We need an arm that hangs under a cargo multirotor, so operators can pick up, place and recover things without landing. I want a flexible arm with a three-finger gripper and a small camera watching the fingers. It has to give when it bumps into something, not kick the aircraft. For flight and landing it folds up empty under the flat belly, inside 430 x 210 mm and 350 mm deep. Let down, the fingertips should reach 650 mm below the mounting face, with at least 170 mm of up-and-down travel, and go from folded to full reach in 10 seconds. It should curl half a turn to either side and square to that too.

It must carry 15 kg hanging straight and 1 kg while bent, with 2 g for gusts on the hanging load, and take objects up to 75 mm across. If power or the radio link drops, it keeps hold. Keep it under 3.5 kg. The aircraft gives us 44.4 V nominal, 120 W continuous and a CAN pair through a five-pole M12 connector in the middle of the mounting face. Round that are four M4 screws on an 80 mm square and two 4 mm dowels 82 mm apart on the centre line. Expect showers, dust and up to 35 °C.

We'd build about 300 a year, and I'd like parts and labour under €4,000 each. We're a small machining and moulding shop. We can't blow mould, and assembly is two people with hand tools, so anything that wears should come off without sending the whole arm back.

The designer's answer:

**What the arm has to hold**

Two loads pull the design in different ways. Hanging straight, 15 kg plus about 1 kg of arm and gripper at 2 g is 16 x 9.81 x 2 = 314 N, so I design for 320 N of pure tension. Bent, the load is small but the lever is long: 1 kg held level 0.54 m from the root makes 5.3 N m before the arm's own weight. The arm must also change length by 170 mm, fold through half a turn and stay soft.

**Air that pushes, ropes that pull**

A jointed arm with a motor at each elbow would hold its position better. But its motors hang out on the arm, and it passes every knock to the aircraft.

Air bellows alone are soft, but a 15 kg load would stretch them and the pose would drift with the load. Ropes against a steel spring fix the length, but the spring never lets go. Three winches pull 395 N at rated torque; against a spring of 267 N they have 128 N left, and 15 kg weighs 147 N.

So three columns of air bellows push and three steel ropes set the length. Equal rope changes lengthen the arm; unequal ones bend it. At 170 kPa each column gives 523 mm² x 0.17 = 89 N, or 267 N together. To lift 15 kg, the controller lowers the air to below 150 kPa.

**Eight equal sections**

The arm is eight sections of 22.5°, which make 180°. A bend radius of 102 mm puts the two legs of the folded U 204 mm apart. The housing takes 92 mm of that and the open fingers 69 mm, which leaves about 43 mm.

Each section is 40.6 mm long when straight and can move from -14 to +11 mm. The spine's end stops hold the air's push but not the load as well, so the controller halts the winches 1 mm a section short of them. That leaves 8 x 23 = 184 mm of travel. All sections share the same ropes and air. Separate valves for each section would control the shape better, but 24 sets of valves and tubes don't fit a €4,000 arm.

Bellows under pressure buckle and twist. In each section a 2 mm spring steel link slides in a nylon yoke, and a cross with two pins joins it to the next yoke. The ends of the link's slot stop the stroke, and ribs on the discs stop the bend.

**Bellows that this shop can mould**

One long blown bellows would have no joints, but we can't blow it. Bellows and sleeve are injection moulded over a mandrel, one section long. The bellows are TPU of 95 Shore A with 0.7 mm walls; the sleeve is a softer TPE. They are moulded in the folded curve, so they lie unstrained in flight and storage. That costs a second bellows mould, for the column inside the U.

Each bellows ends in a 1.2 mm bead that snaps into a disc and is squeezed to 1.0 mm against its neighbour or an end plate. There is no glue, so a worn length changes by itself. The discs are moulded PA6, with the bead grooves milled afterwards because they undercut the bore.

**Winches that hold without current**

A 14 mm drum with 1.2 mm rope winds at 7.6 mm radius. A bought worm gear motor of 1 N m gives 1000 / 7.6 = 132 N, and 40 rpm gives about 30 mm/s. Self-locking worms hold the ropes when power goes; normally closed valves hold columns and grip too, but only until their air leaks away. A spur gear motor would run more efficiently but would need a brake.

With 320 N hanging and full air in the columns, a rope sees (320 + 267) / 3 = 196 N. The rope breaks at 700 N.

Against bending, one rope at its weakest angle gives 132 N x 30.3 mm = 4.0 N m in a section. Two ropes working against two columns give 5.5 N m.

**Fingers that hook as well as pinch**

Each finger is a parallelogram with 60 mm links, so its claw keeps its attitude as it closes. A chloroprene bellows under a rocking cap drives it: 1,020 mm² x 0.1 MPa = 102 N, at 20.5 mm from the hinge, is 2.1 N m. The cap turns 14.8° while the finger turns 42°, so the finger gets about 0.74 N m on average, or 12 N at the claw. One air line feeds all three, and each finger stops on the work by itself.

That force can't pinch 15 kg, so heavy loads are hooked. When closed, the links stand only 4.5° past the line of pull. A third of the load at 2 g, 98 N, then tries to open the finger with 98 x 4.7 mm = 0.46 N m, less than what holds it there: with levers of 11.7 mm at the crank and 39.1 mm at the cap, 2.1 x 11.7 / 39.1 = 0.63 N m.

Claws, palm and brackets are milled aluminium. The finger bodies are sintered nylon, because 900 of each kind a year doesn't earn three more moulds under this cost aim. Side links, laser-cut from the same 2 mm spring steel as the spine and bonded to the nylon, carry the load.

**A dry housing round the load path**

The load runs from tip plate through ropes, winches, base plate, three posts, chassis and four stacked pairs of posts to a milled adapter. The PC-ABS shell carries none of it, so its walls can be 2 mm. An orange silicone band seals shell to cover.

Inside are a pressure pump, a vacuum pump, a 0.17 litre accumulator and eight valves on one manifold. A bought 40 mm fan draws air through water-repellent gauze in the floor. Carrying off 60 W at a 13 K rise takes about 3.8 litres of air a second.

**Tube and lead through a moving arm**

The gripper's air tube and the tip lead run between the columns as coils of 6 mm radius, with one turn in each of the six middle sections, which open as the arm grows. The camera lead leaves through the side of the tool flange and follows the bracket.

**Putting it together**

The arm is built on its base plate, section by section, each disc threaded over ropes, tube and lead. The ropes get their swaged stops at the tip plate. The loaded chassis goes into the shell, the arm comes up through the collar, and three screws join them. Control board, band and cover follow, then flange, gripper and camera.

For service, the arm comes off the aircraft and four screws free the lid, and its supply lead is long enough to lift it before unplugging. Two set screws release the gripper.

**Check against the brief**

- Folded size: met, 381 x 185 mm and 308 mm below the mounting face. The open claws sit only about 4 mm below the belly. Closed, they would stand 8 mm above the mounting face, so the arm can't fold fully while gripping.
- Reach and travel: met, 712 mm and 184 mm.
- Half a turn each way: met by the joints, at 8 x 22.5°.
- Folded to full reach in 10 s: the ropes need 3.7 s to uncurl and 2.7 s to extend. Whether the pump at 170 kPa and the small valves fill the columns as fast is to be worked out and tested.
- 15 kg hanging at 2 g: ropes and finger torque hold by calculation, with the claws closed under a handle. Do all the buyer's heavy loads have one? Each winch then holds 1.5 N m against 1 rated and 2.5 peak, which its maker has to allow. When the points of the claws carry the load, the side links see about 175 MPa. Aluminium yields at some 193, which is too close for a load overhead, so they are of spring steel, with over three times the yield strength and about 35 g more. They, the chassis and the nylon gripper body are to be proof loaded.
- 1 kg bent: missed when held level at full reach. The root sees 5.3 N m plus the arm's own weight, against 4.0 rated and 5.5 peak, so it sags. Curled to within 10° of the U, the load's lever is about 240 mm and it makes 2.4 N m. Arm and gripper, about 1 kg at some 160 mm, add 1.6, which takes all of the 4.0 rated. Curled the other way, the walls of bellows and sleeve take 1.1 more, and 5.1 is close to the peak, so both are to be tested. On the way there from hanging, at a quarter turn, the load's lever is 336 mm and the total at least 4.9, so lifting with the arm drawn in has to be worked out. More takes stronger winches and wider columns, which cost mass, power and room. Question to the buyer: is 1 kg near the U enough?
- 75 mm objects: met, 88 mm between the open claws. Bare metal claws grip smooth things poorly, so each has a screw for an added jaw.
- Hold on power or link loss: met for a straight arm by worms, but a curled one sags as its columns leak, and how far is to be calculated. Missed for the grip, which has only shut valves; slow leakage from the grip is to be tested. At 2 g a hooked load starts to open the fingers once their air sinks to 100 x 0.46 / 0.63 = 73 kPa. They stop 4.5° on, in line with the pull, but the gaps between the claws grow from 5 to 13 mm and can let a thin handle through, so each finger needs a spring-set lock that lets it close, keeps it from opening at any width, and is released only by the opening vacuum; it has to be worked out and adds mass.
- Softness on contact: to be tested.
- Mass: estimated at 3.03 kg before the finger locks, to be weighed.
- Power: pumps 48 W, winches 40 W, fan 6 W, valves 4 W and electronics 6 W make 104 W before converter losses. Met if those stay under 16 W, which the converters' data must show. Winch peaks bring the total to 164 W briefly, so the controller must stop the pumps meanwhile.
- Aircraft interface: met for the M4 screws on an 80 mm square and dowels 82 mm apart. The M12 plug is L-coded; does that fit the aircraft's?
- Camera: whether its wide lens sees all three claws is to be tested.
- Showers, dust and 35 °C: to be tested.
- Worn parts: bellows and sleeve lengths change singly, but reaching a middle one means unthreading the arm from the tip and swaging new stops on the ropes. The finger bellows are glued in, so a worn one means changing the gripper. New stops take a hand swager and new ropes, but the arm needn't be sent back; they are to be pull tested.
- Hand tools: missed for the accumulator's welded caps, so it must be bought finished.
- €4,000: not costed, and needed before release.

One more trade-off is the drum. A single layer holds about 360 mm of rope and up to 404 mm is wound, so the last turns climb onto a second layer and the controller has to correct for it. The rims stand only 0.1 mm above that layer, so the drum needs widening to keep the rope on.

The model that follows doesn't have the finger locks yet. It can't be released before they are in and the buyer has answered.

design.py (build123d, millimetres) builds the pieces and their assembly, and ends with product, the parts list, where each made piece names the folder of its shop programs. Its other words: bodies: what moves as one, the first standing still; joins: how the copies of a body hold; joints: a tree, each at 0 in the pose drawn; stops: copies that meet at the end of a range; loops: pins that close a linkage; couples: gears, screws, belts and cables; cables: drawn only; order: each copy with the way it comes from, and how far; show: about six seconds of the product at work; stands: false if it is held, hung or bolted down; mounted: what a wall, door or bench holds; slings: cloth or cord fast to two bodies; part_of: the larger machine; yearly: how many are made in a year; spec: the ratings, loads, sizes and flows of such a product; drives: what moves each axis; tools: tool points with their payload. Part 1 of 3:

FILE: design.py
"""Soft pneumatic arm for a cargo drone, with a three-finger gripper and a tool camera, drawn up in its U pose."""
import math

from build123d import *


# ---------------------------------------------------------------- arm (heights from the start of the bend)
SLEEVE_D, SLEEVE_ROOT_D = 100, 91
SLEEVE_DEEPER = 2  # the folds inside the U are deeper by so much, and so have 74 of wall a section where the reversed U needs 59
SLEEVE_WALL, SLEEVE_LAND, CREST_WALL = 0.65, 0.3, 1.4  # TPE of 60 Shore A
LIP_T, LIP_SEAT, LIP_HEEL = 1, 0.9, 0.8  # each length of the sleeve ends in two lips, which a disc squeezes against those of its neighbours
SLEEVE_TOP = 37.5  # length of the five straight folds, which cover the winches
BEND_R = 102
SECTIONS, FOLDS = 8, 5  # sections of the arm, and folds of the sleeve in each
ARC = 180 / SECTIONS
KNEE = BEND_R * math.tan(math.radians(ARC / 2))  # from a disc to where its section bends
RETRACT, EXTEND = 14, 11  # stroke of each section between its stops; the winches halt 1 short of both, so the sleeve runs from 258 to 442
TENDON_R, TENDON_ANGLES, TENDON_D, TENDON_HOLE = 35, (0, 120, 240), 1.2, 2.5  # three ropes pull
COLUMN_R, COLUMN_ANGLES = 27, (60, 180, 300)  # and three columns of air muscles push
MUSCLE_D, MUSCLE_FOLDS, MUSCLE_LAND, FOLD_WALL = 31, 7, 0.5, 0.7  # TPU of 95 Shore A
CUFF_D, CUFF = 22, 2.5
BEAD_D, BEAD_T, BEAD_SEAT = 24.4, 1.2, 1  # each cuff ends in a bead, which snaps into a groove and is squeezed there by 17%, face to face with the next
SEAT_D, GROOVE_D, LEAD_IN = CUFF_D + 0.3, BEAD_D + 0.2, 0.5
DISC_D, DISC_WALL, TAB_R, TAB_ARC = 83, 1.5, 42.5, 14  # tabs on a disc's rim hold the lips of the sleeve
STOP_R, STOP, STOP_H, STOP_ANGLES = 38.4, (6, 3), 12.2, range(30, 360, 60)  # ribs on the discs meet when a section has bent a little further than in the U
COIL_AT, COIL_R, COIL_WAY, TUBE_D, LEAD_D = 23.5, 6, 17, 4, 3  # the gripper's tube and the tip cable are coiled between the columns
FERRULE_D, FERRULE_L, FERRULE_HEAD, FERRULE_T, END_POCKET = 3, 8, 6, 1.2, (6.5, 1.5)  # crimped on a rope's end, and sunk in the tip plate
# The spine keeps the columns from buckling and the arm from twisting: in each section a link slides in a yoke, and a cross joins it to the next yoke
SPINE_T, SPINE_W, SPINE_X, SPINE_EYE, SPINE_RISE = 2, 6.2, 6.4, 2.8, 28  # a link's bar is cranked aside, so that it passes the cross above it
SPINE_PIN, SPINE_PIN_BORE, SPINE_PLAY, SPINE_PRESS, SPINE_STOP_Z = 2, 1.2, 0.3, 0.05, 3.5  # its spring pins are 2.2 across before they are driven in
CROSS, CROSS_DROP, TONGUE_T = (6, 8), 7, 2.6
YOKE_SEAT, YOKE_Z, YOKE_BACK, YOKE_POCKET, TIP_YOKE_D, TIP_WAY = (22, 8), (-3, 7), 1.9, 24, 21, 17
BASE_TOP = 7
ARM_POST_R, ARM_POST_ANGLE, ARM_POST_L = 38, -22, 78  # angles and places on the base plate count from each tendon
PORT_R, PORT_ANGLE, BASE_WAY = 30, 72, (27.5, -9)
GEARBOX, GEARBOX_R, MOTOR_D, MOTOR_L, WINCH_FEET, WINCH_SHAFT = (19, 26, 40), 19, 19, 34, [(15, 0), (23, 0)], (5, 2)  # the shaft's diameter, and its flat from the axis
DRUM_D, DRUM_RIM_D, DRUM_W, DRUM_RIM, DRUM_Z = 14, 19, 11, 1, 31
GLUE_PLAY = 0.1

# ---------------------------------------------------------------- housing (same heights)
FLOOR_Z, TOP_Z, COLLAR_Z = 53, 156, 39
HOUSING_W, HOUSING_TAPER = 175, 2.8  # square at the floor, and the lean of the walls
FRONT_R, REAR_R, WALL, EDGE_R = 43, 14, 2, 2
CHIN_Y, CHIN_ANGLE, CHIN_R = -12, 21, 20
COLLAR_D, COLLAR_BORE, DRAFT = 102, 94, 1
BAND_Z, BAND_H, BAND_LIP, BAND_BEAD = 135.5, 5, 3, 0.6
BUTTON_AT, BUTTON_Z, BUTTON_SEAT, BUTTON_BOSS_D = (0, -66), 71.5, 8, 12.4
ANTENNA_AT, ANTENNA_L, ANTENNA_SEAT = [(-58, 40), (58, 40)], 53, 3
FAN_AT, OUTLET_AT, FAN, FAN_PITCH = (-29, 65), (31, 65), (40, 40, 28), 32  # cooling air comes in and leaves through the floor, behind the collar
VENT_D, VENT_HOLE, VENT_PITCH = 40, 5.5, 7
DRAIN_AT, PANEL_HOLE = (1.5, 78), 8.2
SHELL_BOSSES = [(x * s, y) for s in (-1, 1) for x, y in ((68, -52), (72, 37))]
CHASSIS_Z, CHASSIS_T, CHASSIS_W = BASE_TOP + ARM_POST_L, 2, 169
DECK_Z = CHASSIS_Z + CHASSIS_T
OPENING_D = 63
POSTS, POST_FLATS, POST_WAY = [(x, y) for x in (-47, 47) for y in (-32, 32)], 8, 10
ADAPTER, ADAPTER_R, ADAPTER_SKIN = (110, 96, 6), 8, 2
ADAPTER_Z = TOP_Z - ADAPTER[2]
GASKET_T, GASKET_GAP = 2, 1.3  # foam under the adapter, squeezed by 35%
WELL_Z, SOCKET_WAY = ADAPTER_Z - GASKET_GAP, 21
RIB_T, RIB_H, RIB_PITCH = 1.2, 4, 22  # under the cover, so that its rim bears on the band
ADAPTER_POCKETS, ADAPTER_POCKET = [(-24, 0), (24, 0)], (26, 66, 7)
AIRCRAFT_SQUARE, AIRCRAFT_DOWELS = 80, [(0, -41), (0, 41)]  # aircraft face: 4 x M4, 6 deep, on an 80 square, 2 dowels 4 H7, the plug in the middle
COVER_SCREWS = [(-18, -41), (18, -41), (-18, 41), (18, 41), (-47, 0), (47, 0)]
SOCKET_HOLE = 12.2
TANK_AT, TANK_D, TANK_WALL, TANK_L = (65.5, 126.5), 45, 1.5, 128  # accumulator of 0.17 litres
TANK_CAP, TANK_PLUG, TANK_BOSS, TANK_PORT_R = 2, 2, 10, 16
EAR_X, EAR_W = TANK_L / 2 + TANK_CAP + TANK_BOSS, 14
PUMP_AT, PUMP_FEET, MOUNT_H = (71, -7), [(x, y) for x in (-9, 9) for y in (-29, 29)], 6
PUMP_PORT = (7, -3, 43)
MANIFOLD_AT, MANIFOLD = (14, -67), (64, 30, 16)
VALVE, VALVE_X, VALVE_Y, VALVE_PORT = (8, 12, 23), (-18, -6, 6, 18), 7.5, 3
GALLERY_Y, GALLERY_Z, OUTLET_Z, MANIFOLD_SCREW_X = VALVE_Y + VALVE_PORT, 10.5, 4.5, 27
VALVE_SEAL_D, VALVE_SEAL_T = 4.5, 0.8  # recess for the ring round each port
BAR, BAR_SPACER_L, BAR_PAD = (62, 22, 2), 25, (46, 22, 2.5)  # the bar squeezes its pad by 20%, which holds each valve down with 60 N
RADIO_AT, RADIO, RADIO_FEET = (71, -7), (26, 44, 9), [(0, -9), (0, 9)]
CONTROL_BOARD, CONTROL_Z, BOARD_T = (104, 80), 116, 1.6
GROMMET_AT, GROMMET_HOLE, LEAD_HOLE_AT, LEAD_HOLE = (48, -19), 12, (-20, 0), 16  # ways for leads through chassis and board
# Middles of the control board's sockets and pressure sensors, all on its top
CONTROL_PLUGS = {"supply": (3, 33.5), "pump 1": (-46, 6), "pump 2": (46, 7), "fan": (17, 35.5), "button": (45, -5), "radio": (45, -17), "tip": (-20, -15),
                 "winch 1": (-35, 6), "winch 2": (-35, -1), "winch 3": (-35, -8)}
VALVE_PLUGS = [(-16 + 7.5 * k, -35.5) for k in range(8)]
GAUGES = {"column 2": (-4, -17), "column 1": (8, -17), "column 3": (20, -17), "grip": (32, -17), "supply": (-27, -29), "vacuum": (-38, -20)}
PLUG_H, POWER_PLUG_H, GAUGE_H, BOARD_R, CONTROL_HOLE = 4, 9, 10, 3, 4.3

# ---------------------------------------------------------------- tip and gripper (heights from the end of the bend)
TIP_PLATE_T, TIP_CAP_D, TIP_CAP_H = 4.5, 95, 4
FLANGE_D, FLANGE_H, FLANGE_FLAT, FLAT_ANGLE = 53, 10.5, 24.8, 295
FLANGE_PCD, FLANGE_SCREW_ANGLES = 42, (60, 180, 300)  # tool face: 3 x M3 on a circle of 42, spigot 20 g6, key, air passage
FLANGE_TOP = TIP_CAP_H + FLANGE_H
POCKET_D, POCKET_H = 34, 7
POCKET_SEAL, SEAL_RECESS = 1, (36.6, 0.75)  # an O-ring keeps rain out of the pocket
CAMERA_LEAD_D, CAMERA_LEAD_Z, CAMERA_LEAD_HOLE = 2, 6.8, 3
NECK_D, NECK_TOP, LOCK_Z, SEAL_Z, LOCK_ANGLES, LOCK_INSERT_R = 20, 38.5, 30, 35.5, (30, 150), 18.5
KEY_AT, KEY_D, KEY_PIN = (-4, -20.5), 11, 4
TIP_BOARD_D, TIP_BOARD_T, TIP_BOARD_HOLES = 32, 1, [(-6.5, -11.5), (6.5, 11.5)]
TIP_BOARD_BORE, TIP_BOARD_HOLE, TIP_PLUG_R, TIP_PLUG_ANGLE, CAMERA_PLUG_R = 9, 2.2, 7.5, 330, 9
FINGER_ANGLES, POST_ANGLES = (90, 210, 330), (30, 150, 270)
DISH_Z, DISH_TOP, DISH_R, DISH_CHAMFER = 25.5, 43, 24.3, 4.5
DISH_SEAM_Z, SEAM_W = 33.5, 0.4
BELLOWS_R, BELLOWS_D, BELLOWS_ROOT_D, BELLOWS_CUFF_D, BELLOWS_FOLDS = 27.5, 45, 33, 30, 4
BELLOWS_CUFF_WALL = 1  # of 90 Shore A, so that they swell by 1.3 at most
CAP_Z, CAP_D, CAP_T, CAP_STEP = 63, 46, 5, (45.4, 1.2)  # the step in its rim: diameter and height
CAP_HINGE, CAP_NOSE, CAP_PIN_HOLE, HINGE_LUG, CAP_SWING = (7, 65.5), 9, 2.05, 3.6, 14.8  # the cap rocks on a pin at its inner edge
STRAP_W, STRAP_T = 14, 6
STRAP_R = BELLOWS_R / 2 + DISH_R
STRAP_TOP, PALM_Z, PALM_T = 93, 83.5, 3
LEDGE_R, LEDGE_D, LEDGE_H, PALM_SINK = 27.5, 6.6, 10.5, (6.2, 3)  # the palm lies between the straps, on a ledge behind each
BRACKET_EYE, BRACKET_HEEL, BRACKET_SCREW_R, BRACKET_HOLE = 3.2, 3, 27.5, (6.5, 7.6)
CAP_STOP_R, CAP_STOP_L = 22, 20  # three pins under the palm dowel the brackets, and stop the caps when the fingers are shut
INNER_PIVOT, OUTER_PIVOT, CRANK_PIN, CAP_PIN = (20.5, 97), (32.5, 90), (48, 91), (48, 72.5)  # radius and height
LINK_L, LINK_ANGLE, LINK_SAG, LINK_W, LINK_T, EYE_D = 60, 52.5, 8.5, 4, 2, 6.6
PUSH_L = CRANK_PIN[1] - CAP_PIN[1]
FINGER_W, PUSH_W, RAIL_T, SIDE_PLAY = 26, 17.4, 2.3, 0.3
FINGER_GAP, PUSH_GAP = (w - 2 * (LINK_T + RAIL_T) for w in (FINGER_W, PUSH_W))
LUG_W, CRANK_W = FINGER_GAP - 2 * SIDE_PLAY, PUSH_GAP - 2 * SIDE_PLAY
FACE_ENDS, WINDOWS, WINDOW_W = (0.09, 0.93), ((0.13, 0.33), (0.46, 0.56), (0.7, 0.82)), 14  # of the inner link: from and to, as shares of its length
FRAME_W, FRAME_DEPTH, WEB_W, NIB_L = 1, 0.6, 3, 0.06  # the top window lies in a sunk frame, and nibs part the two below it
HOOD_T, HOOD_ANGLES = 1, (112, 162)  # covers the claw's eye
OUTER_RUNGS = ((0.13, 0.24), (0.33, 0.4), (0.6, 0.65), (0.86, 0.93))
RAIL_HOLE_AT = 0.8
PIN_D, PIN_PLAY, PIN_HOLE, PRINTED_BORE = 3, 0.04, (4.8, 6.2), 3.3
TIP_SPAN = math.dist(INNER_PIVOT, OUTER_PIVOT)
TIP_SLOPE = math.degrees(math.atan2(OUTER_PIVOT[1] - INNER_PIVOT[1], OUTER_PIVOT[0] - INNER_PIVOT[0]))
CLAW_EYE, CLAW_BACK, CLAW_TAIL_R, CLAW_ARCH = 3, 5.8, 2, (6.5, 2.2, 1.6)  # the arch between the pins: width, height over them, corner
CLAW_NOSE, CLAW_NOSE_Z, CLAW_POINT = 8, (2.5, 6.3), 30  # from the inner pin; the nose is pointed so that the three meet
CLAW_SCREW_X, CLAW_SCREW = CLAW_EYE + CLAW_ARCH[0] / 2, (4, 2, 3.5)  # a shoulder screw takes an added jaw: diameter and height of its shoulder, length of its thread
CAMERA_ANGLE, CAMERA_TILT = 150, 31
LOW_KNUCKLE, HIGH_KNUCKLE, STALK_MIDDLE, KNUCKLE_D = (50.5, 20), (76.5, 61), (72.5, 36), 11
KNUCKLE_W, KNUCKLE_SINK, TONGUE_W, TONGUE_NECK, FOOT_END, FOOT_SCREW = 13, 1, 5.5, 8, 49, (3.7, 10.3)
FOOT_W, FOOT_COUNTERBORE, FOOT_DIMPLES = 15, 5.3, [(28.5, 7), (41, 8.2)]
CAMERA_CASE, CASE_AT, CAMERA, LENS_D = (34, 26, 17), (6, 10), (22, 20, 15), 11
CAMERA_PLAY = 0.4  # round and over the module, which is stuck to the floor of its case
BEZEL_H, CAMERA_FACE = 9.5, (20, 17, 3)  # a hipped bezel ends in a flat face

START = Pos(0, 0, BEND_R + SLEEVE_D / 2)  # where the bend starts, under the housing
TIP = Pos(-2 * BEND_R, 0, 0) * START
FOOTED = (Align.CENTER, Align.CENTER, Align.MIN)
CUT = Mode.SUBTRACT
PITCH = {2: 0.4, 2.5: 0.45, 3: 0.5, 4: 0.7, 5: 0.8}
CLEAR = {2: 2.4, 2.5: 2.9, 3: 3.4, 4: 4.5}
SINK = 2.24  # a countersink, in screw diameters
PORT_THREAD = 5.5  # depth of an M5 air port
WASHER_T = 0.5
REAM_SHORT = 0.7  # of a blind hole's drilled depth


# ================================================================ features
def polar(r, angle):
    return r * math.cos(math.radians(angle)), r * math.sin(math.radians(angle))


def ring(r, angles):
    return [polar(r, a) for a in angles]


def turned(point, angle):
    x, y, _ = Vector(*point).rotate(Axis.Z, angle)
    return x, y


def boss(d, z0, z1, at=((0, 0),), mode=Mode.ADD):
    with Locations(*[(x, y, z0) for x, y in at]):
        Cylinder(d / 2, z1 - z0, align=FOOTED, mode=mode)


def bore(d, z0, z1, at=((0, 0),)):
    boss(d, z0, z1, at, CUT)


def block(x0, x1, y0, y1, z0, z1, mode=Mode.ADD):
    with Locations((x0, y0, z0)):
        Box(x1 - x0, y1 - y0, z1 - z0, align=Align.MIN, mode=mode)


def rod(at, along, d, length, mode=Mode.ADD):
    with Locations(Plane(at, z_dir=along)):
        Cylinder(d / 2, length, align=FOOTED, mode=mode)


def drill(at, along, d, depth):
    rod(at, along, d, depth, CUT)


def tapped(at, along, d, thread, depth):
    drill(at, along, d, thread)
    drill(at, along, d - PITCH[d], depth)


def lead_in(d, z, at=((0, 0),), size=LEAD_IN, up=True):
    """Chamfers the mouths of holes that open upward, or downward."""
    with Locations(*[Location((x, y, z), (0 if up else 180, 0, 0)) for x, y in at]):
        Cone(d / 2, d / 2 + size, size, align=(Align.CENTER, Align.CENTER, Align.MAX), mode=CUT)


def spin(points, mode=Mode.ADD):
    """Revolves a half section of (radius, height) about z."""
    revolve(Face(Wire.make_polygon([(r, 0, z) for r, z in points])), Axis.Z, mode=mode)


def hexagon(flats, z0, z1, mode=Mode.ADD):
    corners = ring(flats / math.sqrt(3), range(0, 360, 60))
    extrude(Face(Wire.make_polygon([(x, y, z0) for x, y in corners])), z1 - z0, dir=(0, 0, 1), mode=mode)


def on_arc(radius, angle):
    """The frame that far round a bend; -z points on toward the tip."""
    return Pos(-radius, 0, 0) * Rot(0, angle, 0) * Pos(radius, 0, 0)


def hoop(place, r):
    return place * Face(Wire.make_circle(r))


# ================================================================ bellows
def pleats(root_d, crest_d, folds, wall, land, tight):
    """Outer and inner line of a row of folds, as (share of the length, shift along it, radius). Each turn has a land; tight is the length on the short side."""
    steps = 2 * folds
    lean = math.atan2(tight / steps - land - wall, (crest_d - root_d) / 2)
    half_lands = land / 2, land / 2 + wall * math.tan(math.pi / 4 - lean / 2)
    turns = [(k, side) for k in range(steps + 1) for side in (-1, 1)][1:-1]
    return [[(k / steps, side * half_lands[(k + inner) % 2], (crest_d if k % 2 else root_d) / 2 - inner * wall) for k, side in turns] for inner in (0, 1)]


def with_ends(end, rows):
    """end: (distance from the end face, radius), the same at both ends."""
    return [*[(0, s, r) for s, r in end], *rows, *[(1, -s, r) for s, r in end[::-1]]]


def muscle_hoops(column):
    """Outer and inner sections of a muscle in that column."""
    radius = BEND_R + polar(COLUMN_R, COLUMN_ANGLES[column])[0]
    tight = math.radians(ARC) * (radius - MUSCLE_D / 2) - 2 * CUFF
    outer, inner = [[(s, shift + CUFF * (1 - 2 * s), r) for s, shift, r in rows] for rows in pleats(CUFF_D, MUSCLE_D, MUSCLE_FOLDS, FOLD_WALL, MUSCLE_LAND, tight)]
    beaded = with_ends([(0, BEAD_D / 2), (BEAD_T - 0.05, BEAD_D / 2), (BEAD_T, CUFF_D / 2)], outer), with_ends([(0, CUFF_D / 2 - FOLD_WALL)], inner)
    return [[hoop(on_arc(radius, ARC * (s - 0.5)) * Pos(0, 0, -shift), r) for s, shift, r in rows] for rows in beaded]


LIP_R = DISC_D / 2 + 0.1


def sleeve_hoops():
    """Outer and inner sections of a length of the sleeve, which hangs from its upper end."""
    root, tight = (SLEEVE_ROOT_D - SLEEVE_DEEPER) / 2, math.radians(ARC) * (BEND_R - SLEEVE_D / 2)
    outer, inner = pleats(2 * root, SLEEVE_D, FOLDS, SLEEVE_WALL, SLEEVE_LAND, tight)
    inner = [(s, shift, min(r, SLEEVE_D / 2 - CREST_WALL)) for s, shift, r in inner]
    lipped = (with_ends([(0, root + LIP_HEEL), (2 * SLEEVE_LAND, root + LIP_HEEL)], outer[1:-1]),
              with_ends([(0, LIP_R), (LIP_T, LIP_R), (LIP_T + 0.05, root - SLEEVE_WALL + 0.2)], inner[1:-1]))
    return [[hoop(on_arc(BEND_R, ARC * s) * Pos(SLEEVE_DEEPER / 2 if LIP_R < r <= root + LIP_HEEL else 0, 0, -shift), r) for s, shift, r in rows] for rows in lipped]


def top_sleeve_lines():
    outer, inner = [[(r, s * SLEEVE_TOP + shift) for s, shift, r in rows] for rows in pleats(SLEEVE_ROOT_D, SLEEVE_D, FOLDS, SLEEVE_WALL, SLEEVE_LAND, SLEEVE_TOP)]
    root, seat, low, high = SLEEVE_ROOT_D / 2, COLLAR_BORE / 2, COLLAR_Z, COLLAR_Z + WALL
    cuff = [(seat + 0.7, low - 0.5), (seat + 0.7, low - 0.05), (seat + 0.2, low), (seat + 0.2, high), (seat + 0.7, high + 0.05), (seat + 0.7, high + 0.6), (seat - 0.3, high + 2)]  # snaps into the collar
    return ([(root + LIP_HEEL, 0), (root + LIP_HEEL, 2 * SLEEVE_LAND), *outer[1:], (root, SLEEVE_TOP), *cuff],
            [(LIP_R, 0), (LIP_R, LIP_T), (root - SLEEVE_WALL + 0.2, LIP_T), *inner[1:], (root - SLEEVE_WALL, SLEEVE_TOP + 0.4), (seat - 1.1, low), (seat - 1.1, high + 2)])


def finger_bellows_lines():
    free, cuff, lip = CAP_Z - DISH_TOP, BELLOWS_CUFF_D / 2, 1
    steps = 2 * BELLOWS_FOLDS
    folds = [((BELLOWS_ROOT_D if k % 2 else BELLOWS_D) / 2, lip + (free - 2 * lip) * k / steps) for k in range(steps + 1)]
    outer = [(cuff, -CUFF), (cuff, 0), (BELLOWS_D / 2, 0), *folds, (BELLOWS_D / 2, free), (cuff, free), (cuff, free + CUFF)]
    inside = [(r - (2.4 if k % 2 else 3), z) for k, (r, z) in enumerate(folds)]
    bore_r = cuff - BELLOWS_CUFF_WALL
    return outer, [(bore_r, -CUFF), (bore_r, lip), *inside, (bore_r, free - lip), (bore_r, free + CUFF)]


def curved_bellows(outer, inner):
    with BuildPart() as bellows:
        loft(outer, ruled=True)
        loft(inner, ruled=True, mode=CUT)
    return bellows.part


def straight_bellows(outer, inner):
    with BuildPart() as bellows:
        spin(outer + inner[::-1])
    return bellows.part


def make_sleeve():
    return curved_bellows(*sleeve_hoops())


def make_top_sleeve():
    return straight_bellows(*top_sleeve_lines())


def make_outer_muscle():
    return curved_bellows(*muscle_hoops(0))


def make_inner_muscle():
    return curved_bellows(*muscle_hoops(1))


def make_finger_bellows():
    return straight_bellows(*finger_bellows_lines())


# ================================================================ arm
COLUMNS, TENDONS = ring(COLUMN_R, COLUMN_ANGLES), ring(TENDON_R, TENDON_ANGLES)
TAB_ANGLES = {1: STOP_ANGLES, -1: range(0, 360, 60)}  # toward the base, and toward the tip
SIDE_PIN_Z = KNEE - CROSS_DROP  # over a section's far disc
RUNNING_EYE, TIGHT_EYE = SPINE_PIN + 0.2, SPINE_PIN - SPINE_PRESS


def rim_sector(section, angle):
    """A length of a disc's rim, as long as a tab, about that angle."""
    with BuildPart() as part:
        revolve(Rot(0, 0, angle - TAB_ARC / 2) * Face(Wire.make_polygon([(r, 0, z) for r, z in section])), Axis.Z, TAB_ARC)
    return part.part


def stop_outline():
    with BuildSketch() as sketch:
        with PolarLocations(STOP_R, len(STOP_ANGLES), start_angle=STOP_ANGLES[0]):
            Rectangle(*STOP)
    return sketch.sketch


def yoke_seat(grow=GLUE_PLAY):
    with BuildSketch() as sketch:
        SlotOverall(*[size + grow for size in YOKE_SEAT])
    return sketch.sketch


def spacer_blank():
    """A spacer disc as it leaves the mould, about the plane in which the beads meet."""
    r = DISC_D / 2
    with BuildPart() as part:
        half = [(0, DISC_WALL / 2), (r - DISC_WALL, DISC_WALL / 2), (r - DISC_WALL, CUFF), (r - LEAD_IN, CUFF), (r, CUFF - LEAD_IN)]
        spin(half + [(x, -z) for x, z in half[::-1]])
        boss(GROOVE_D + 2 * DISC_WALL, -CUFF, CUFF, COLUMNS)
        boss(TENDON_HOLE + 2 * DISC_WALL, -CUFF, CUFF, TENDONS)
        extrude(yoke_seat(2 * DISC_WALL), CUFF, both=True)
        for side, angles in TAB_ANGLES.items():  # ramped tabs, on the two sides by turns
            extrude(stop_outline(), STOP_H, dir=(0, 0, side), taper=DRAFT / 2)
            section = [(r - 0.8, side * LIP_SEAT), (TAB_R, side * LIP_SEAT), (TAB_R, side * (LIP_SEAT + 0.6)), (r - 0.8, side * CUFF)]
            add([rim_sector(section, a) for a in angles])
        extrude(yoke_seat(), CUFF, both=True, mode=CUT)
        bore(COIL_WAY, -CUFF, CUFF, ring(COIL_AT, TENDON_ANGLES))
        for d, places in ((SEAT_D, COLUMNS), (TENDON_HOLE, TENDONS)):
            bore(d, -CUFF, CUFF, places)
            lead_in(d, CUFF, places)
            lead_in(d, -CUFF, places, up=False)
    return part.part


def make_spacer_disc():
    with BuildPart() as part:
        add(spacer_blank())
        bore(GROOVE_D, -BEAD_SEAT, BEAD_SEAT, COLUMNS)
    return part.part


def spine_link_outline():
    """About its eye. The ends of its slot are the stops of the stroke."""
    near, far, stop = SPINE_X - SPINE_W / 2, SPINE_X + SPINE_W / 2, KNEE + SPINE_STOP_Z
    top, heel = stop + EXTEND + 3, polar(SPINE_EYE, SPINE_RISE - 90)
    with BuildSketch() as sketch:
        Polygon(heel, (far, heel[1] + (far - heel[0]) * math.tan(math.radians(SPINE_RISE))), (far, top), (near, top), (near, SPINE_EYE), (0, SPINE_EYE), align=None)
        fillet(sketch.vertices().filter_by_position(Axis.X, far, far) + sketch.vertices().group_by(Axis.Y)[-1], 1)
        fillet(sketch.vertices().sort_by_distance((near, SPINE_EYE, 0))[0], 0.4)
        Circle(SPINE_EYE)
        Circle(RUNNING_EYE / 2, mode=CUT)
        with Locations((SPINE_X, stop + (EXTEND - RETRACT) / 2)):
            SlotOverall(RETRACT + EXTEND + SPINE_PIN, RUNNING_EYE, rotation=90, mode=CUT)
    return sketch.sketch


def make_spine_link():
    with BuildPart() as part:
        extrude(spine_link_outline(), SPINE_T / 2, both=True)
    return part.part


def make_cross():
    """Two forks at a right angle, about the pin of the upper one."""
    (length, width), throat = CROSS, SPINE_EYE + SPINE_PLAY
    with BuildPart() as part:
        rod((0, -width / 2, 0), (0, 1, 0), length, width)
        rod((-length / 2, 0, -CROSS_DROP), (1, 0, 0), width, length)
        block(-length / 2, length / 2, -width / 2, width / 2, -CROSS_DROP, 0)
        with Locations((0, 0, -throat)):
            Box(length, SPINE_T + SPINE_PLAY, width, align=FOOTED, mode=CUT)
        with Locations((0, 0, throat - CROSS_DROP - width)):
            Box(TONGUE_T + SPINE_PLAY, width, width, align=FOOTED, mode=CUT)
        drill((0, -width / 2, 0), (0, 1, 0), TIGHT_EYE, width)
        drill((-length / 2, 0, -CROSS_DROP), (1, 0, 0), TIGHT_EYE, length)
    return part.part


def tongue(*outline):
    """The eye for the lower fork of a cross, on a web of that outline."""
    with BuildSketch(Plane.YZ) as sketch:
        Polygon(*outline, align=None)
        with Locations((0, SIDE_PIN_Z)):
            Circle(SPINE_EYE)
            Circle(RUNNING_EYE / 2, mode=CUT)
    extrude(sketch.sketch, TONGUE_T / 2, both=True)


def make_yoke():
    """Fills half of a disc's seat, and guides a link; the next link draws in beside it."""
    (length, width), (low, high) = YOKE_SEAT, YOKE_Z
    with BuildPart() as part:
        extrude(Pos(0, 0, low) * yoke_seat(0), high - low)
        block(-length, -YOKE_BACK, -width, width, low, high, CUT)
        block(-YOKE_BACK, 2 * YOKE_BACK, -width / 2 - DISC_WALL, width / 2 + DISC_WALL, CUFF, high)  # shoulder
        tongue((-SPINE_EYE, high), (SPINE_EYE, high), (SPINE_EYE, SIDE_PIN_Z), (-SPINE_EYE, SIDE_PIN_Z))
        with Locations((SPINE_X, 0, low)):
            Box(SPINE_W + SPINE_PLAY, SPINE_T + SPINE_PLAY, high - low, align=FOOTED, mode=CUT)
        drill((SPINE_X, -width / 2, SPINE_STOP_Z), (0, 1, 0), TIGHT_EYE, width)
    return part.part


def make_tip_yoke():
    """An arch on a ring, through which tube and cable reach the flange."""
    inner, outer, (y, z) = TIP_WAY / 2, TIP_YOKE_D / 2 + 2, polar(SPINE_EYE, 50)
    with BuildPart() as part:
        boss(TIP_YOKE_D, CUFF - TIP_PLATE_T, CUFF)
        with GridLocations(0, inner + outer, 1, 2), Locations((0, 0, CUFF)):
            Box(CROSS[0], outer - inner, CUFF, align=FOOTED)
        bore(TIP_WAY, CUFF - TIP_PLATE_T, CUFF)
        half = [(0, SIDE_PIN_Z - 3.5), (inner, 4), (inner, CUFF), (outer, CUFF), (outer, 6), (y, SIDE_PIN_Z + z)]
        tongue(*half, *[(-u, v) for u, v in half[:0:-1]])
    return part.part


ARM_POSTS = [polar(ARM_POST_R, a + ARM_POST_ANGLE) for a in TENDON_ANGLES]
PORTS = [polar(PORT_R, a + PORT_ANGLE) for a in TENDON_ANGLES]
WINCH_SCREWS = [turned(p, a) for a in TENDON_ANGLES for p in WINCH_FEET]
COIL_ANGLES = TENDON_ANGLES[0], TENDON_ANGLES[2]  # of the tube, and of the cable
BASE_WAYS, BASE_WAY_D = [turned(BASE_WAY, a) for a in COIL_ANGLES], TUBE_D + 1.5
FERRULE_HOLE = FERRULE_D + 0.2


def end_seats():
    """What an end plate shows to the arm: the stops, and blind seats on whose floors the beads seal."""
    extrude(Pos(0, 0, -CUFF) * stop_outline(), STOP_H - CUFF, dir=(0, 0, -1))
    bore(SEAT_D, -CUFF, 0, COLUMNS)
    lead_in(SEAT_D, -CUFF, COLUMNS, up=False)
    bore(GROOVE_D, -BEAD_SEAT, 0, COLUMNS)


def make_base_plate():
    with BuildPart() as part:
        rim, groove = TAB_R, DISC_D / 2
        spin([(0, -CUFF), (rim, -CUFF), (rim, -LIP_SEAT), (groove, -LIP_SEAT), (groove, LIP_SEAT), (rim, LIP_SEAT),
              (rim, BASE_TOP - LEAD_IN), (rim - LEAD_IN, BASE_TOP), (0, BASE_TOP)])
        end_seats()
        extrude(yoke_seat(), BASE_TOP, both=True, mode=CUT)
        bore(YOKE_POCKET, CUFF, BASE_TOP)
        for d, places in ((5, PORTS), (4, ARM_POSTS), (CLEAR[3], WINCH_SCREWS), (BASE_WAY_D, BASE_WAYS), (TENDON_HOLE, TENDONS)):  # M5 air ports, M4 for the posts
            bore(d, -CUFF, BASE_TOP, places)
        lead_in(TENDON_HOLE, BASE_TOP, TENDONS)
    return part.part


FLANGE_SCREWS = ring(FLANGE_PCD / 2, FLANGE_SCREW_ANGLES)
TIP_SCREWS = [(-x, y) for x, y in FLANGE_SCREWS]  # as the tip plate has them
TIP_TOP = TIP_PLATE_T - CUFF


def make_tip_plate():
    with BuildPart() as part:
        boss(2 * TAB_R, -CUFF, -LIP_SEAT)  # the cap squeezes the sleeve's last lip on this
        boss(DISC_D, -CUFF, TIP_TOP)
        end_seats()
        bore(TIP_YOKE_D + GLUE_PLAY, -CUFF, TIP_TOP)
        bore(FERRULE_HOLE, -CUFF, TIP_TOP, TENDONS)
        bore(END_POCKET[0], TIP_TOP - END_POCKET[1], TIP_TOP, TENDONS)
        bore(3, -CUFF, TIP_TOP, TIP_SCREWS)
    return part.part


def make_tip_cap():
    with BuildPart() as part:
        r, skirt, way_r, pilot = TIP_CAP_D / 2, DISC_D / 2 + 0.2, TIP_WAY / 2, POCKET_D / 2 - 0.1
        spin([(way_r, TIP_TOP), (skirt, TIP_TOP), (skirt + 0.1, 0), (skirt + 2.3, 0), (skirt + 2.4, TIP_TOP), (r - 1.9, TIP_TOP), (r - 1.8, 0), (r, 0),
              (r - 0.1, TIP_CAP_H), (pilot, TIP_CAP_H), (pilot, TIP_CAP_H + 0.9), (pilot - 1, TIP_CAP_H + 0.9), (pilot - 1, TIP_CAP_H), (way_r, TIP_CAP_H)])
        fillet(part.edges().filter_by(GeomType.CIRCLE).filter_by_position(Axis.Z, TIP_CAP_H, TIP_CAP_H).sort_by(SortBy.RADIUS)[-1], 1.5)
        bore(CLEAR[3], 0, TIP_CAP_H, FLANGE_SCREWS)
    return part.part


WIND_R = (DRUM_D + TENDON_D) / 2
ROPE_END = (0, -WIND_R - 0.15)  # the rope's end passes a rim here, and has a stop crimped on behind it


def make_drum():
    """About its middle; its set screw lies under the rope, and bears on the shaft's flat."""
    core, rim, end = DRUM_D / 2, DRUM_RIM_D / 2, DRUM_W / 2
    with BuildPart() as part:
        half = [(WINCH_SHAFT[0] / 2, end), (rim, end), (rim, end - DRUM_RIM), (core, end - DRUM_RIM)]
        spin(half + [(r, -z) for r, z in half[::-1]])
        drill((0, core, 0), (0, -1, 0), 3, core)
        bore(TENDON_D + 0.3, end - DRUM_RIM, end, [ROPE_END])
    return part.part


# ================================================================ housing
def plan(z, inset=0):
    """The housing's outline at a height, drawn in by inset."""
    grow = (z - FLOOR_Z) * math.tan(math.radians(HOUSING_TAPER)) - inset
    with BuildSketch(Plane.XY.offset(z)) as sketch:
        Rectangle(HOUSING_W + 2 * grow, HOUSING_W + 2 * grow)
        fillet(sketch.vertices().group_by(Axis.Y)[-1], REAR_R + grow)
        fillet(sketch.vertices().group_by(Axis.Y)[0], FRONT_R + grow)
    return sketch.sketch


def tub(inset, top):
    """The shell as a full body, drawn in by inset: leaning walls, the chin that rises to the front, and the collar."""
    floor, reach = FLOOR_Z + inset, HOUSING_W
    crease = CHIN_Y + inset * math.tan(math.radians(CHIN_ANGLE / 2))
    with BuildPart() as part:
        extrude(plan(floor - 1, inset), top - floor + 1, taper=-HOUSING_TAPER)
        with BuildSketch(Plane.YZ) as side:
            Polygon((crease, floor), (reach, floor), (reach, top + 1), (crease - reach, top + 1),
                    (crease - reach, floor + reach * math.tan(math.radians(CHIN_ANGLE))), align=None)
            fillet(side.vertices().group_by(Axis.Y)[0].sort_by(Axis.X)[0], CHIN_R - inset)
        extrude(amount=reach, both=True, mode=Mode.INTERSECT)
        if not inset:
            under = [f for f in part.faces() if f.normal_at().Z < -0.5]
            fillet([e for e in part.edges() if sum(e in f.edges() for f in under) == 1], EDGE_R)
        with BuildSketch(Plane.XY.offset(COLLAR_Z + inset)):
            Circle(COLLAR_D / 2 - inset)
        extrude(amount=CHASSIS_Z - COLLAR_Z, taper=-DRAFT)
        if not inset:
            fillet(part.edges().group_by(Axis.Z)[0], EDGE_R - 0.5)
    return part.part


def make_shell():
    inside = tub(WALL / 2, BAND_Z)
    with BuildPart() as part:
        add(tub(0, BAND_Z))
        with BuildSketch(Plane.XY.offset(BUTTON_Z)):
            with Locations(BUTTON_AT):
                Circle(BUTTON_BOSS_D / 2)
        extrude(amount=BUTTON_SEAT, taper=-2 * DRAFT)
        add(tub(WALL, BAND_Z + 1), mode=CUT)
        with BuildSketch(Plane.XY.offset(BUTTON_Z + BUTTON_SEAT)):
            with Locations(BUTTON_AT):
                Circle(BUTTON_BOSS_D / 2 - 0.5)
        extrude(amount=1 - BUTTON_SEAT, taper=-DRAFT)
        for x, y in SHELL_BOSSES:  # bosses for the chassis, cored down to the wall
            rise = max(CHIN_Y - y, 0) * math.tan(math.radians(CHIN_ANGLE))
            with Locations((x, y, FLOOR_Z + rise)):
                post = Cone(4.5, 4, CHASSIS_Z - FLOOR_Z - rise, align=FOOTED, mode=Mode.PRIVATE)
            add(post & inside)
            with Locations((x, y, FLOOR_Z + rise + 2.6)):
                Cone(1.3, 1.7, CHASSIS_Z - FLOOR_Z - rise - 2.6, align=FOOTED, mode=CUT)
        bore(4, CHASSIS_Z - 5, CHASSIS_Z, SHELL_BOSSES)
        bore(COLLAR_BORE, COLLAR_Z, COLLAR_Z + WALL)
        bore(PANEL_HOLE, BUTTON_Z, BUTTON_Z + BUTTON_SEAT, [BUTTON_AT])
        boss(17, FLOOR_Z + WALL, FLOOR_Z + ANTENNA_SEAT, ANTENNA_AT)
        bore(6.5, FLOOR_Z, FLOOR_Z + ANTENNA_SEAT, ANTENNA_AT)
        for vent in (FAN_AT, OUTLET_AT):
            with Locations((*vent, FLOOR_Z)):
                bore(VENT_HOLE, 0, WALL, [(0, 0), *ring(VENT_PITCH, range(0, 360, 60)), *ring(2 * VENT_PITCH, range(0, 360, 30))])
        bore(PANEL_HOLE, FLOOR_Z, FLOOR_Z + WALL, [DRAIN_AT])
    return part.part


def make_band():
    """The cover's seal: it shows as a band between shell and cover, its lips line the two up, and its beads are squeezed flat, by 19% of its height."""
    low, high = BAND_Z - BAND_LIP, BAND_Z + BAND_H + BAND_LIP
    with BuildPart() as part:
        extrude(plan(BAND_Z), BAND_H, taper=-HOUSING_TAPER)
        extrude(plan(low, WALL + 0.05), high - low)
        extrude(plan(low, WALL + 1.5), high - low, mode=CUT)
        for z in (BAND_Z - BAND_BEAD, BAND_Z + BAND_H):
            extrude(plan(z, WALL / 2 - 0.4) - plan(z, WALL / 2 + 0.4), BAND_BEAD, dir=(0, 0, 1))
    return part.part


def make_cover():
    low, (length, width, _) = BAND_Z + BAND_H, ADAPTER
    with BuildPart() as part:
        extrude(plan(low), TOP_Z - low, taper=-HOUSING_TAPER)
        fillet(part.edges().group_by(Axis.Z)[-1], EDGE_R / 2)
        extrude(plan(low, WALL), TOP_Z - low - WALL, taper=DRAFT, mode=CUT)
        for turn, count in ((0, 4), (90, 5)):
            with BuildSketch(Plane.XY.offset(TOP_Z - WALL - RIB_H).rotated((0, 0, turn))):
                with GridLocations(0, RIB_PITCH, 1, count):
                    Rectangle(plan(TOP_Z, WALL).bounding_box().size.X, RIB_T - 0.1)
            extrude(amount=RIB_H + 0.5, taper=-DRAFT)
        with BuildSketch(Plane.XY.offset(WELL_Z - WALL)):  # well for the adapter
            RectangleRounded(length + 0.4 + 2 * WALL, width + 0.4 + 2 * WALL, ADAPTER_R + WALL)
        extrude(amount=TOP_Z - WELL_Z + 1, taper=-DRAFT)
        with BuildSketch(Plane.XY.offset(WELL_Z)):
            RectangleRounded(length + 0.4, width + 0.4, ADAPTER_R)
        extrude(amount=TOP_Z - WELL_Z, taper=-DRAFT, mode=CUT)
        with Locations(*[(x, y, ADAPTER_Z - 7) for x, y in COVER_SCREWS]):
            Cone(3.8, 4, 4, align=FOOTED)
        boss(8, WELL_Z, ADAPTER_Z, COVER_SCREWS)
        bore(4, ADAPTER_Z - 5.5, ADAPTER_Z, COVER_SCREWS)
        bore(POST_WAY, WELL_Z - WALL, WELL_Z, POSTS)
        bore(SOCKET_WAY, WELL_Z - WALL, WELL_Z)
    return part.part


def gasket_outline():
    with BuildSketch() as sketch:
        RectangleRounded(*ADAPTER[:2], ADAPTER_R)
        Circle(SOCKET_WAY / 2, mode=CUT)
        with Locations(*POSTS):
            Circle(POST_WAY / 2, mode=CUT)
        with Locations(*COVER_SCREWS):
            Circle(4.3, mode=CUT)
    return sketch.sketch


def make_gasket():
    with BuildPart() as part:
        extrude(gasket_outline(), GASKET_T)
    return part.part


AIRCRAFT_HOLES = [(x * AIRCRAFT_SQUARE / 2, y * AIRCRAFT_SQUARE / 2) for x in (-1, 1) for y in (-1, 1)]


def make_adapter():
    length, width, thick = ADAPTER
    with BuildPart() as part:
        with BuildSketch():
            RectangleRounded(length, width, ADAPTER_R)
        extrude(amount=thick)
        chamfer(part.edges().group_by(Axis.Z)[-1], 0.3)
        with BuildSketch():
            with Locations(*ADAPTER_POCKETS):
                RectangleRounded(*ADAPTER_POCKET)
        extrude(amount=thick - ADAPTER_SKIN, mode=CUT)
        bore(4, 0, thick, AIRCRAFT_HOLES + AIRCRAFT_DOWELS)
        bore(SOCKET_HOLE, 0, thick)
        for d, places in ((4, POSTS), (3, COVER_SCREWS)):
            with Locations(*[(x, y, thick) for x, y in places]):
                CounterSinkHole(CLEAR[d] / 2, SINK * d / 2, counter_sink_angle=90)
    return part.part


def pump_place(side):
    return Pos(side * PUMP_AT[0], PUMP_AT[1], DECK_Z + MOUNT_H) * Rot(0, 0, 90 + side * 90)


MOUNTS = [tuple((pump_place(s) * Pos(x, y, 0)).position)[:2] for s in (-1, 1) for x, y in PUMP_FEET]
MANIFOLD_SCREWS = [(MANIFOLD_AT[0] + s * MANIFOLD_SCREW_X, MANIFOLD_AT[1]) for s in (-1, 1)]
RADIO_SCREWS = [(RADIO_AT[0] + x, RADIO_AT[1] + y) for x, y in RADIO_FEET]
FAN_HOLES = ring(FAN_PITCH / math.sqrt(2), range(45, 360, 90))
FAN_SCREWS = [(FAN_AT[0] + x, FAN_AT[1] + y) for x, y in FAN_HOLES]
EAR_ROOT = EAR_X - CHASSIS_T  # the ears are bent up at one thickness of radius


def chassis_flat():
    """The chassis' level part, up to the roots of its two ears."""
    with BuildSketch() as sketch:
        Rectangle(CHASSIS_W, CHASSIS_W + 2)
        with Locations((0, -CHASSIS_W / 2)):
            Rectangle(CHASSIS_W, 2, mode=CUT)
        with GridLocations(CHASSIS_W, 0, 2, 1):
            with Locations((0, 48)):
                Rectangle(CHASSIS_W - 2 * (EAR_ROOT - 3), 50, align=(Align.CENTER, Align.MIN), mode=CUT)
        fillet(sketch.vertices().group_by(Axis.Y)[0], FRONT_R - 3)
        fillet(sketch.vertices().filter_by_position(Axis.Y, 40, 90), 4)
        with Locations((0, TANK_AT[0])):
            Rectangle(2 * EAR_ROOT, EAR_W)
        with Locations(FAN_AT):
            Circle(FAN[0] / 2 - 2, mode=CUT)
        Circle(OPENING_D / 2, mode=CUT)
        with Locations(GROMMET_AT):
            Circle(GROMMET_HOLE / 2, mode=CUT)
        with Locations(*SHELL_BOSSES, *MOUNTS, *FAN_SCREWS, *MANIFOLD_SCREWS, *RADIO_SCREWS):
            Circle(CLEAR[3] / 2, mode=CUT)
        with Locations(*POSTS, *ARM_POSTS):
            Circle(CLEAR[4] / 2, mode=CUT)
    return sketch.sketch


def make_chassis():
    t, axis = CHASSIS_T, TANK_AT[1] - CHASSIS_Z
    with BuildPart() as part:
        with BuildSketch(Plane.XZ.offset(-TANK_AT[0])):
            with Locations((EAR_ROOT, 2 * t)):
                Circle(2 * t)
                Circle(t, mode=CUT)
                Rectangle(2 * t, 2 * t, align=(Align.MIN, Align.MAX), mode=Mode.INTERSECT)
        extrude(amount=EAR_W / 2, both=True)
        block(EAR_X, EAR_X + t, TANK_AT[0] - EAR_W / 2, TANK_AT[0] + EAR_W / 2, 2 * t, axis)
        rod((EAR_X, TANK_AT[0], axis), (1, 0, 0), EAR_W, t)
        drill((EAR_X, TANK_AT[0], axis), (1, 0, 0), CLEAR[4], t)
        mirror(about=Plane.YZ)
        extrude(chassis_flat(), t)
    return part.part


LOWER_POST_L, UPPER_POST_L, STUD_L = CONTROL_Z - DECK_Z, ADAPTER_Z - CONTROL_Z - BOARD_T, 9
POST_HOLE, RELIEF = (10, 13), 1.6  # depth of thread and of drill; width of a stud's relief


def make_lower_post():
    with BuildPart() as part:
        hexagon(POST_FLATS, 0, LOWER_POST_L)
        tapped((0, 0, 0), (0, 0, 1), 4, *POST_HOLE)
        tapped((0, 0, LOWER_POST_L), (0, 0, -1), 4, *POST_HOLE)
    return part.part


def stud_post(length):
    with BuildPart() as part:
        hexagon(POST_FLATS, 0, length)
        spin([(0, -STUD_L), (1.5, -STUD_L), (2, 0.5 - STUD_L), (2, -RELIEF), (1.5, -RELIEF), (1.5, 0), (0, 0)])
        tapped((0, 0, length), (0, 0, -1), 4, *POST_HOLE)
    return part.part


def make_upper_post():
    return stud_post(UPPER_POST_L)


def make_arm_post():
    return stud_post(ARM_POST_L)


def make_tank_tube():
    with BuildPart() as part:
        boss(TANK_D, -TANK_L / 2, TANK_L / 2)
        bore(TANK_D - 2 * TANK_WALL, -TANK_L / 2, TANK_L / 2)
    return part.part


TANK_PORTS = [(0, -TANK_PORT_R), (0, TANK_PORT_R)]
TANK_PLUG_D, TANK_BOSS_D, TANK_HOLE = TANK_D - 2 * TANK_WALL - 0.3, 12, (7.2, 8.4)


def make_tank_cap():
    with BuildPart() as part:
        plug, hub, top = TANK_PLUG_D / 2, TANK_BOSS_D / 2, TANK_CAP + TANK_BOSS
        spin([(0, -TANK_PLUG), (plug - 0.4, -TANK_PLUG), (plug, 0.4 - TANK_PLUG), (plug, 0), (TANK_D / 2, 0), (TANK_D / 2, TANK_CAP),
              (hub, TANK_CAP), (hub, top - 0.4), (hub - 0.4, top), (0, top)])
        tapped((0, 0, top), (0, 0, -1), 4, *TANK_HOLE)
        bore(5, -TANK_PLUG, TANK_CAP, TANK_PORTS)
    return part.part


VALVES = [(x, s * VALVE_Y) for s in (1, -1) for x in VALVE_X]  # the rear row fills, the front row exhausts
VALVE_PORTS = [(x, y + s * VALVE_PORT) for x, y in VALVES for s in (-1, 1)]
BAR_SCREWS = [(k * MANIFOLD_SCREW_X, 0) for k in (-1, 0, 1)]


def make_manifold():
    length, width, high = MANIFOLD
    with BuildPart() as part:
        Box(length, width, high, align=FOOTED)
        for s in (-1, 1):  # pressure and vacuum galleries, M5 at both ends
            for end in (-1, 1):
                tapped((end * length / 2, s * GALLERY_Y, GALLERY_Z), (-end, 0, 0), 5, PORT_THREAD, length / 2 + 1)
            bore(2.5, GALLERY_Z, high, [(x, s * GALLERY_Y) for x in VALVE_X])
            bore(2.5, OUTLET_Z, high, [(x, s * (VALVE_Y - VALVE_PORT)) for x in VALVE_X])
        for x in VALVE_X:  # each channel joins its fill and its exhaust valve
            tapped((x, width / 2, OUTLET_Z), (0, -1, 0), 5, PORT_THREAD, width / 2 + VALVE_Y)
        bore(VALVE_SEAL_D, high - VALVE_SEAL_T, high, VALVE_PORTS)
        bore(3, 0, high, BAR_SCREWS)
    return part.part


def make_valve_bar():
    with BuildPart() as part:
        with BuildSketch():
            RectangleRounded(*BAR[:2], 3)
            with Locations(*BAR_SCREWS):
                Circle(CLEAR[3] / 2, mode=CUT)
        extrude(amount=BAR[2])
    return part.part


def bar_pad_outline():
    with BuildSketch() as sketch:
        RectangleRounded(*BAR_PAD[:2], 1)
        Circle(2.8, mode=CUT)  # for the middle spacer
    return sketch.sketch


def make_valve_pad():
    with BuildPart() as part:
        extrude(bar_pad_outline(), BAR_PAD[2])
    return part.part


def make_control_board():
    with BuildPart() as part:
        with BuildSketch():
            RectangleRounded(*CONTROL_BOARD, BOARD_R)
        extrude(amount=BOARD_T)
        bore(CONTROL_HOLE, 0, BOARD_T, POSTS)
        bore(LEAD_HOLE, 0, BOARD_T, [LEAD_HOLE_AT])
    return part.part

def make_tip_board():
    with BuildPart() as part:
        boss(TIP_BOARD_D, 0, TIP_BOARD_T)
        bore(TIP_BOARD_BORE, 0, TIP_BOARD_T)
        bore(TIP_BOARD_HOLE, 0, TIP_BOARD_T, TIP_BOARD_HOLES)
    return part.part


# ================================================================ tool flange and gripper
SPIGOT_R, SOCKET_R, LOCK_R, LOCK_W, SEAL_R, SEAL_W = NECK_D / 2 - 0.01, NECK_D / 2, 8.5, 4.6, 8.8, 2
FLANGE_SINK, FOOT_HOLE = 4.6, 5
CEILING = TIP_CAP_H + POCKET_H


def make_tool_flange():
    with BuildPart() as part:
        r, n = FLANGE_D / 2, SPIGOT_R
        spin([(POCKET_D / 2, TIP_CAP_H), (r, TIP_CAP_H), (r, FLANGE_TOP - 0.5), (r - 0.5, FLANGE_TOP), (n, FLANGE_TOP),
              (n, LOCK_Z - LOCK_W / 2), (LOCK_R, LOCK_Z - LOCK_W / 2), (LOCK_R, LOCK_Z + LOCK_W / 2), (n, LOCK_Z + LOCK_W / 2),
              (n, SEAL_Z - SEAL_W / 2), (SEAL_R, SEAL_Z - SEAL_W / 2), (SEAL_R, SEAL_Z + SEAL_W / 2), (n, SEAL_Z + SEAL_W / 2),
              (n, NECK_TOP - 0.5), (n - 0.5, NECK_TOP), (2.1, NECK_TOP), (2.1, CEILING), (POCKET_D / 2, CEILING)])
        bore(5, CEILING, CEILING + PORT_THREAD)  # M5 air port
        with PolarLocations(FLANGE_FLAT + 2, 1, start_angle=FLAT_ANGLE), Locations((0, 0, TIP_CAP_H)):
            Box(4, FLANGE_D, FLANGE_H, align=FOOTED, mode=CUT)
        with PolarLocations(FLANGE_FLAT + 2, 1, start_angle=CAMERA_ANGLE), Locations((0, 0, TIP_CAP_H)):
            Box(4, FLANGE_D, FLANGE_H, align=FOOTED, mode=CUT)  # seat of the camera's foot
        drill((*polar(FLANGE_FLAT, CAMERA_ANGLE), CAMERA_LEAD_Z), polar(-1, CAMERA_ANGLE), CAMERA_LEAD_HOLE, FLANGE_FLAT)
        bore(SEAL_RECESS[0], TIP_CAP_H, TIP_CAP_H + SEAL_RECESS[1])
        bore(CLEAR[3], TIP_CAP_H, FLANGE_TOP, FLANGE_SCREWS)
        bore(6, FLANGE_TOP - FLANGE_SINK, FLANGE_TOP, FLANGE_SCREWS)
        bore(4, TIP_CAP_H, FLANGE_TOP, [KEY_AT])
        bore(2, CEILING, FLANGE_TOP, TIP_BOARD_HOLES)
        for s in (-1, 1):
            tapped((*turned((FLANGE_FLAT, s * FOOT_SCREW[0]), CAMERA_ANGLE), FOOT_SCREW[1]), polar(-1, CAMERA_ANGLE), 2.5, FOOT_HOLE, FOOT_HOLE + 2)
    return part.part


KEY_H = DISH_Z - FLANGE_TOP
KEY_STUD, KEY_LAND = 8, 6
KEY_CROWN = KEY_H - math.sqrt(KEY_D ** 2 - KEY_LAND ** 2) / 2


def make_key():
    """Clocks the tool on the neck, and sets its height."""
    r, pin, land, top = KEY_D / 2, KEY_PIN / 2, KEY_LAND / 2, KEY_H + KEY_PIN
    with BuildPart() as part:
        with BuildSketch(Plane.XZ):
            with BuildLine():
                Polyline((land, KEY_H), (pin, KEY_H), (pin, top - 0.5), (pin - 0.5, top), (0, top), (0, -KEY_STUD), (1.5, -KEY_STUD),
                         (2, 0.5 - KEY_STUD), (2, -RELIEF), (1.5, -RELIEF), (1.5, 0), (r, 0), (r, KEY_CROWN))
                RadiusArc((r, KEY_CROWN), (land, KEY_H), -r)
            make_face()
        revolve(axis=Axis.Z)
    return part.part


LOBES = ring(BELLOWS_R, FINGER_ANGLES)
STRAP_SCREWS = ring(LEDGE_R, POST_ANGLES)


def make_dish():
    with BuildPart() as part:
        with BuildSketch(Plane.XY.offset(DISH_Z)) as outline:
            RegularPolygon(BELLOWS_R + 2 * DISH_R, 3, rotation=FINGER_ANGLES[0])
            fillet(outline.vertices(), DISH_R)
        extrude(amount=DISH_TOP - DISH_Z)
        chamfer(part.edges().group_by(Axis.Z)[0], DISH_CHAMFER)
        fillet([e for e in part.edges().group_by(Axis.Z)[-1]], 1)
        extrude(Pos(0, 0, DISH_SEAM_Z - DISH_Z) * (offset(outline.sketch, 1, mode=Mode.PRIVATE) - offset(outline.sketch, -SEAM_W, mode=Mode.PRIVATE)), SEAM_W, dir=(0, 0, 1), mode=CUT)
        with BuildSketch(Plane.XY.offset(DISH_TOP - 2)) as straps:
            with PolarLocations(STRAP_R - STRAP_T / 2, 3, start_angle=POST_ANGLES[0]):
                RectangleRounded(STRAP_T, STRAP_W, 0.8)
        extrude(amount=STRAP_TOP - DISH_TOP + 2)
        boss(7, DISH_TOP, CAP_Z + CAP_T + 2)
        with BuildSketch(Plane.XY.offset(PALM_Z - LEDGE_H)):
            with PolarLocations(LEDGE_R + LEDGE_D / 2, 3, start_angle=POST_ANGLES[0]):
                SlotOverall(2 * LEDGE_D, LEDGE_D)
        extrude(amount=LEDGE_H)
        for a in FINGER_ANGLES:  # hinge lugs of the three caps
            with BuildSketch(Plane((0, 0, CAP_HINGE[1]), x_dir=polar(1, a), z_dir=polar(1, a - 90))):
                SlotCenterPoint((CAP_HINGE[0] / 2 + 0.5, 0), (CAP_HINGE[0], 0), 4.6)
                with Locations((CAP_HINGE[0], 0)):
                    Circle(1.15, mode=CUT)
            extrude(amount=HINGE_LUG / 2, both=True)
        with BuildSketch(Plane.XY.offset(DISH_Z + 3)):  # an air room under each bellows
            with Locations(*LOBES):
                Circle(DISH_R - 5.5)
            Circle(NECK_D / 2 + 3, mode=CUT)
            with Locations(KEY_AT):
                Circle(KEY_PIN / 2 + 3, mode=CUT)
        extrude(amount=DISH_TOP - DISH_Z - 7, mode=CUT)
        bore(BELLOWS_CUFF_D - 3, DISH_TOP - 5, DISH_TOP, LOBES)
        bore(BELLOWS_CUFF_D + GLUE_PLAY, DISH_TOP - CUFF, DISH_TOP, LOBES)
        boss(7, DISH_Z + 3, CAP_Z + CUFF, LOBES)  # vacuum draws the caps down on these, which holds the fingers open
        spin([(0, DISH_Z), (SOCKET_R + 0.7, DISH_Z), (SOCKET_R, DISH_Z + 0.7), (SOCKET_R, NECK_TOP + 1), (0, NECK_TOP + 1)], CUT)
        spin([(0, LOCK_Z - 3), (SOCKET_R, LOCK_Z - 3), (SOCKET_R + 0.6, LOCK_Z - 2.4), (SOCKET_R + 0.6, LOCK_Z + 2.4), (SOCKET_R, LOCK_Z + 3.4), (0, LOCK_Z + 3.4)], CUT)  # keeps the seal off the lock hole's edge
        for a in FINGER_ANGLES:
            drill((*polar(8, a), NECK_TOP), polar(1, a), 2, 7)
        bore(KEY_PIN + 0.4, DISH_Z, DISH_Z + 4.5, [KEY_AT])
        for a in LOCK_ANGLES:  # the lock screws and their heat-set inserts
            for d, down_to in ((5.6, LOCK_INSERT_R), (5, LOCK_INSERT_R - 6.5), (CLEAR[4], LOCK_R)):
                drill((*polar(STRAP_R, a), LOCK_Z), polar(-1, a), d, STRAP_R - down_to)
        bore(2.3, PALM_Z - LEDGE_H, PALM_Z, STRAP_SCREWS)
        for a in POST_ANGLES:
            for z in (58.5, 69):
                drill((*polar(STRAP_R, a), z), polar(-1, a), 1.5, STRAP_T)
    return part.part


CAP_LUG = (CAP_PIN[0] - BELLOWS_R, 3 * PIN_D, CAP_PIN[1] + 4 - CAP_Z)  # middle, length, top


def cap_outline():
    """About the middle of its bellows; the forked nose points to the gripper's axis."""
    back = CAP_HINGE[0] + 3.3 - BELLOWS_R
    with BuildSketch() as sketch:
        Circle(CAP_D / 2)
        with Locations((CAP_LUG[0], 0)):
            Rectangle(CAP_LUG[1], CRANK_W)
        fillet([v for v in sketch.vertices() if abs(math.hypot(v.X, v.Y) - CAP_D / 2) < 1e-6 and v.X > 0], 1.6)
        with Locations((back - 10, 0)):
            with GridLocations(0, CAP_NOSE + 20, 1, 2):
                RectangleRounded(20, 20, 1.6, mode=CUT)
            RectangleRounded(19.4, HINGE_LUG + 2 * SIDE_PLAY, 1.6, mode=CUT)
    return sketch.sketch
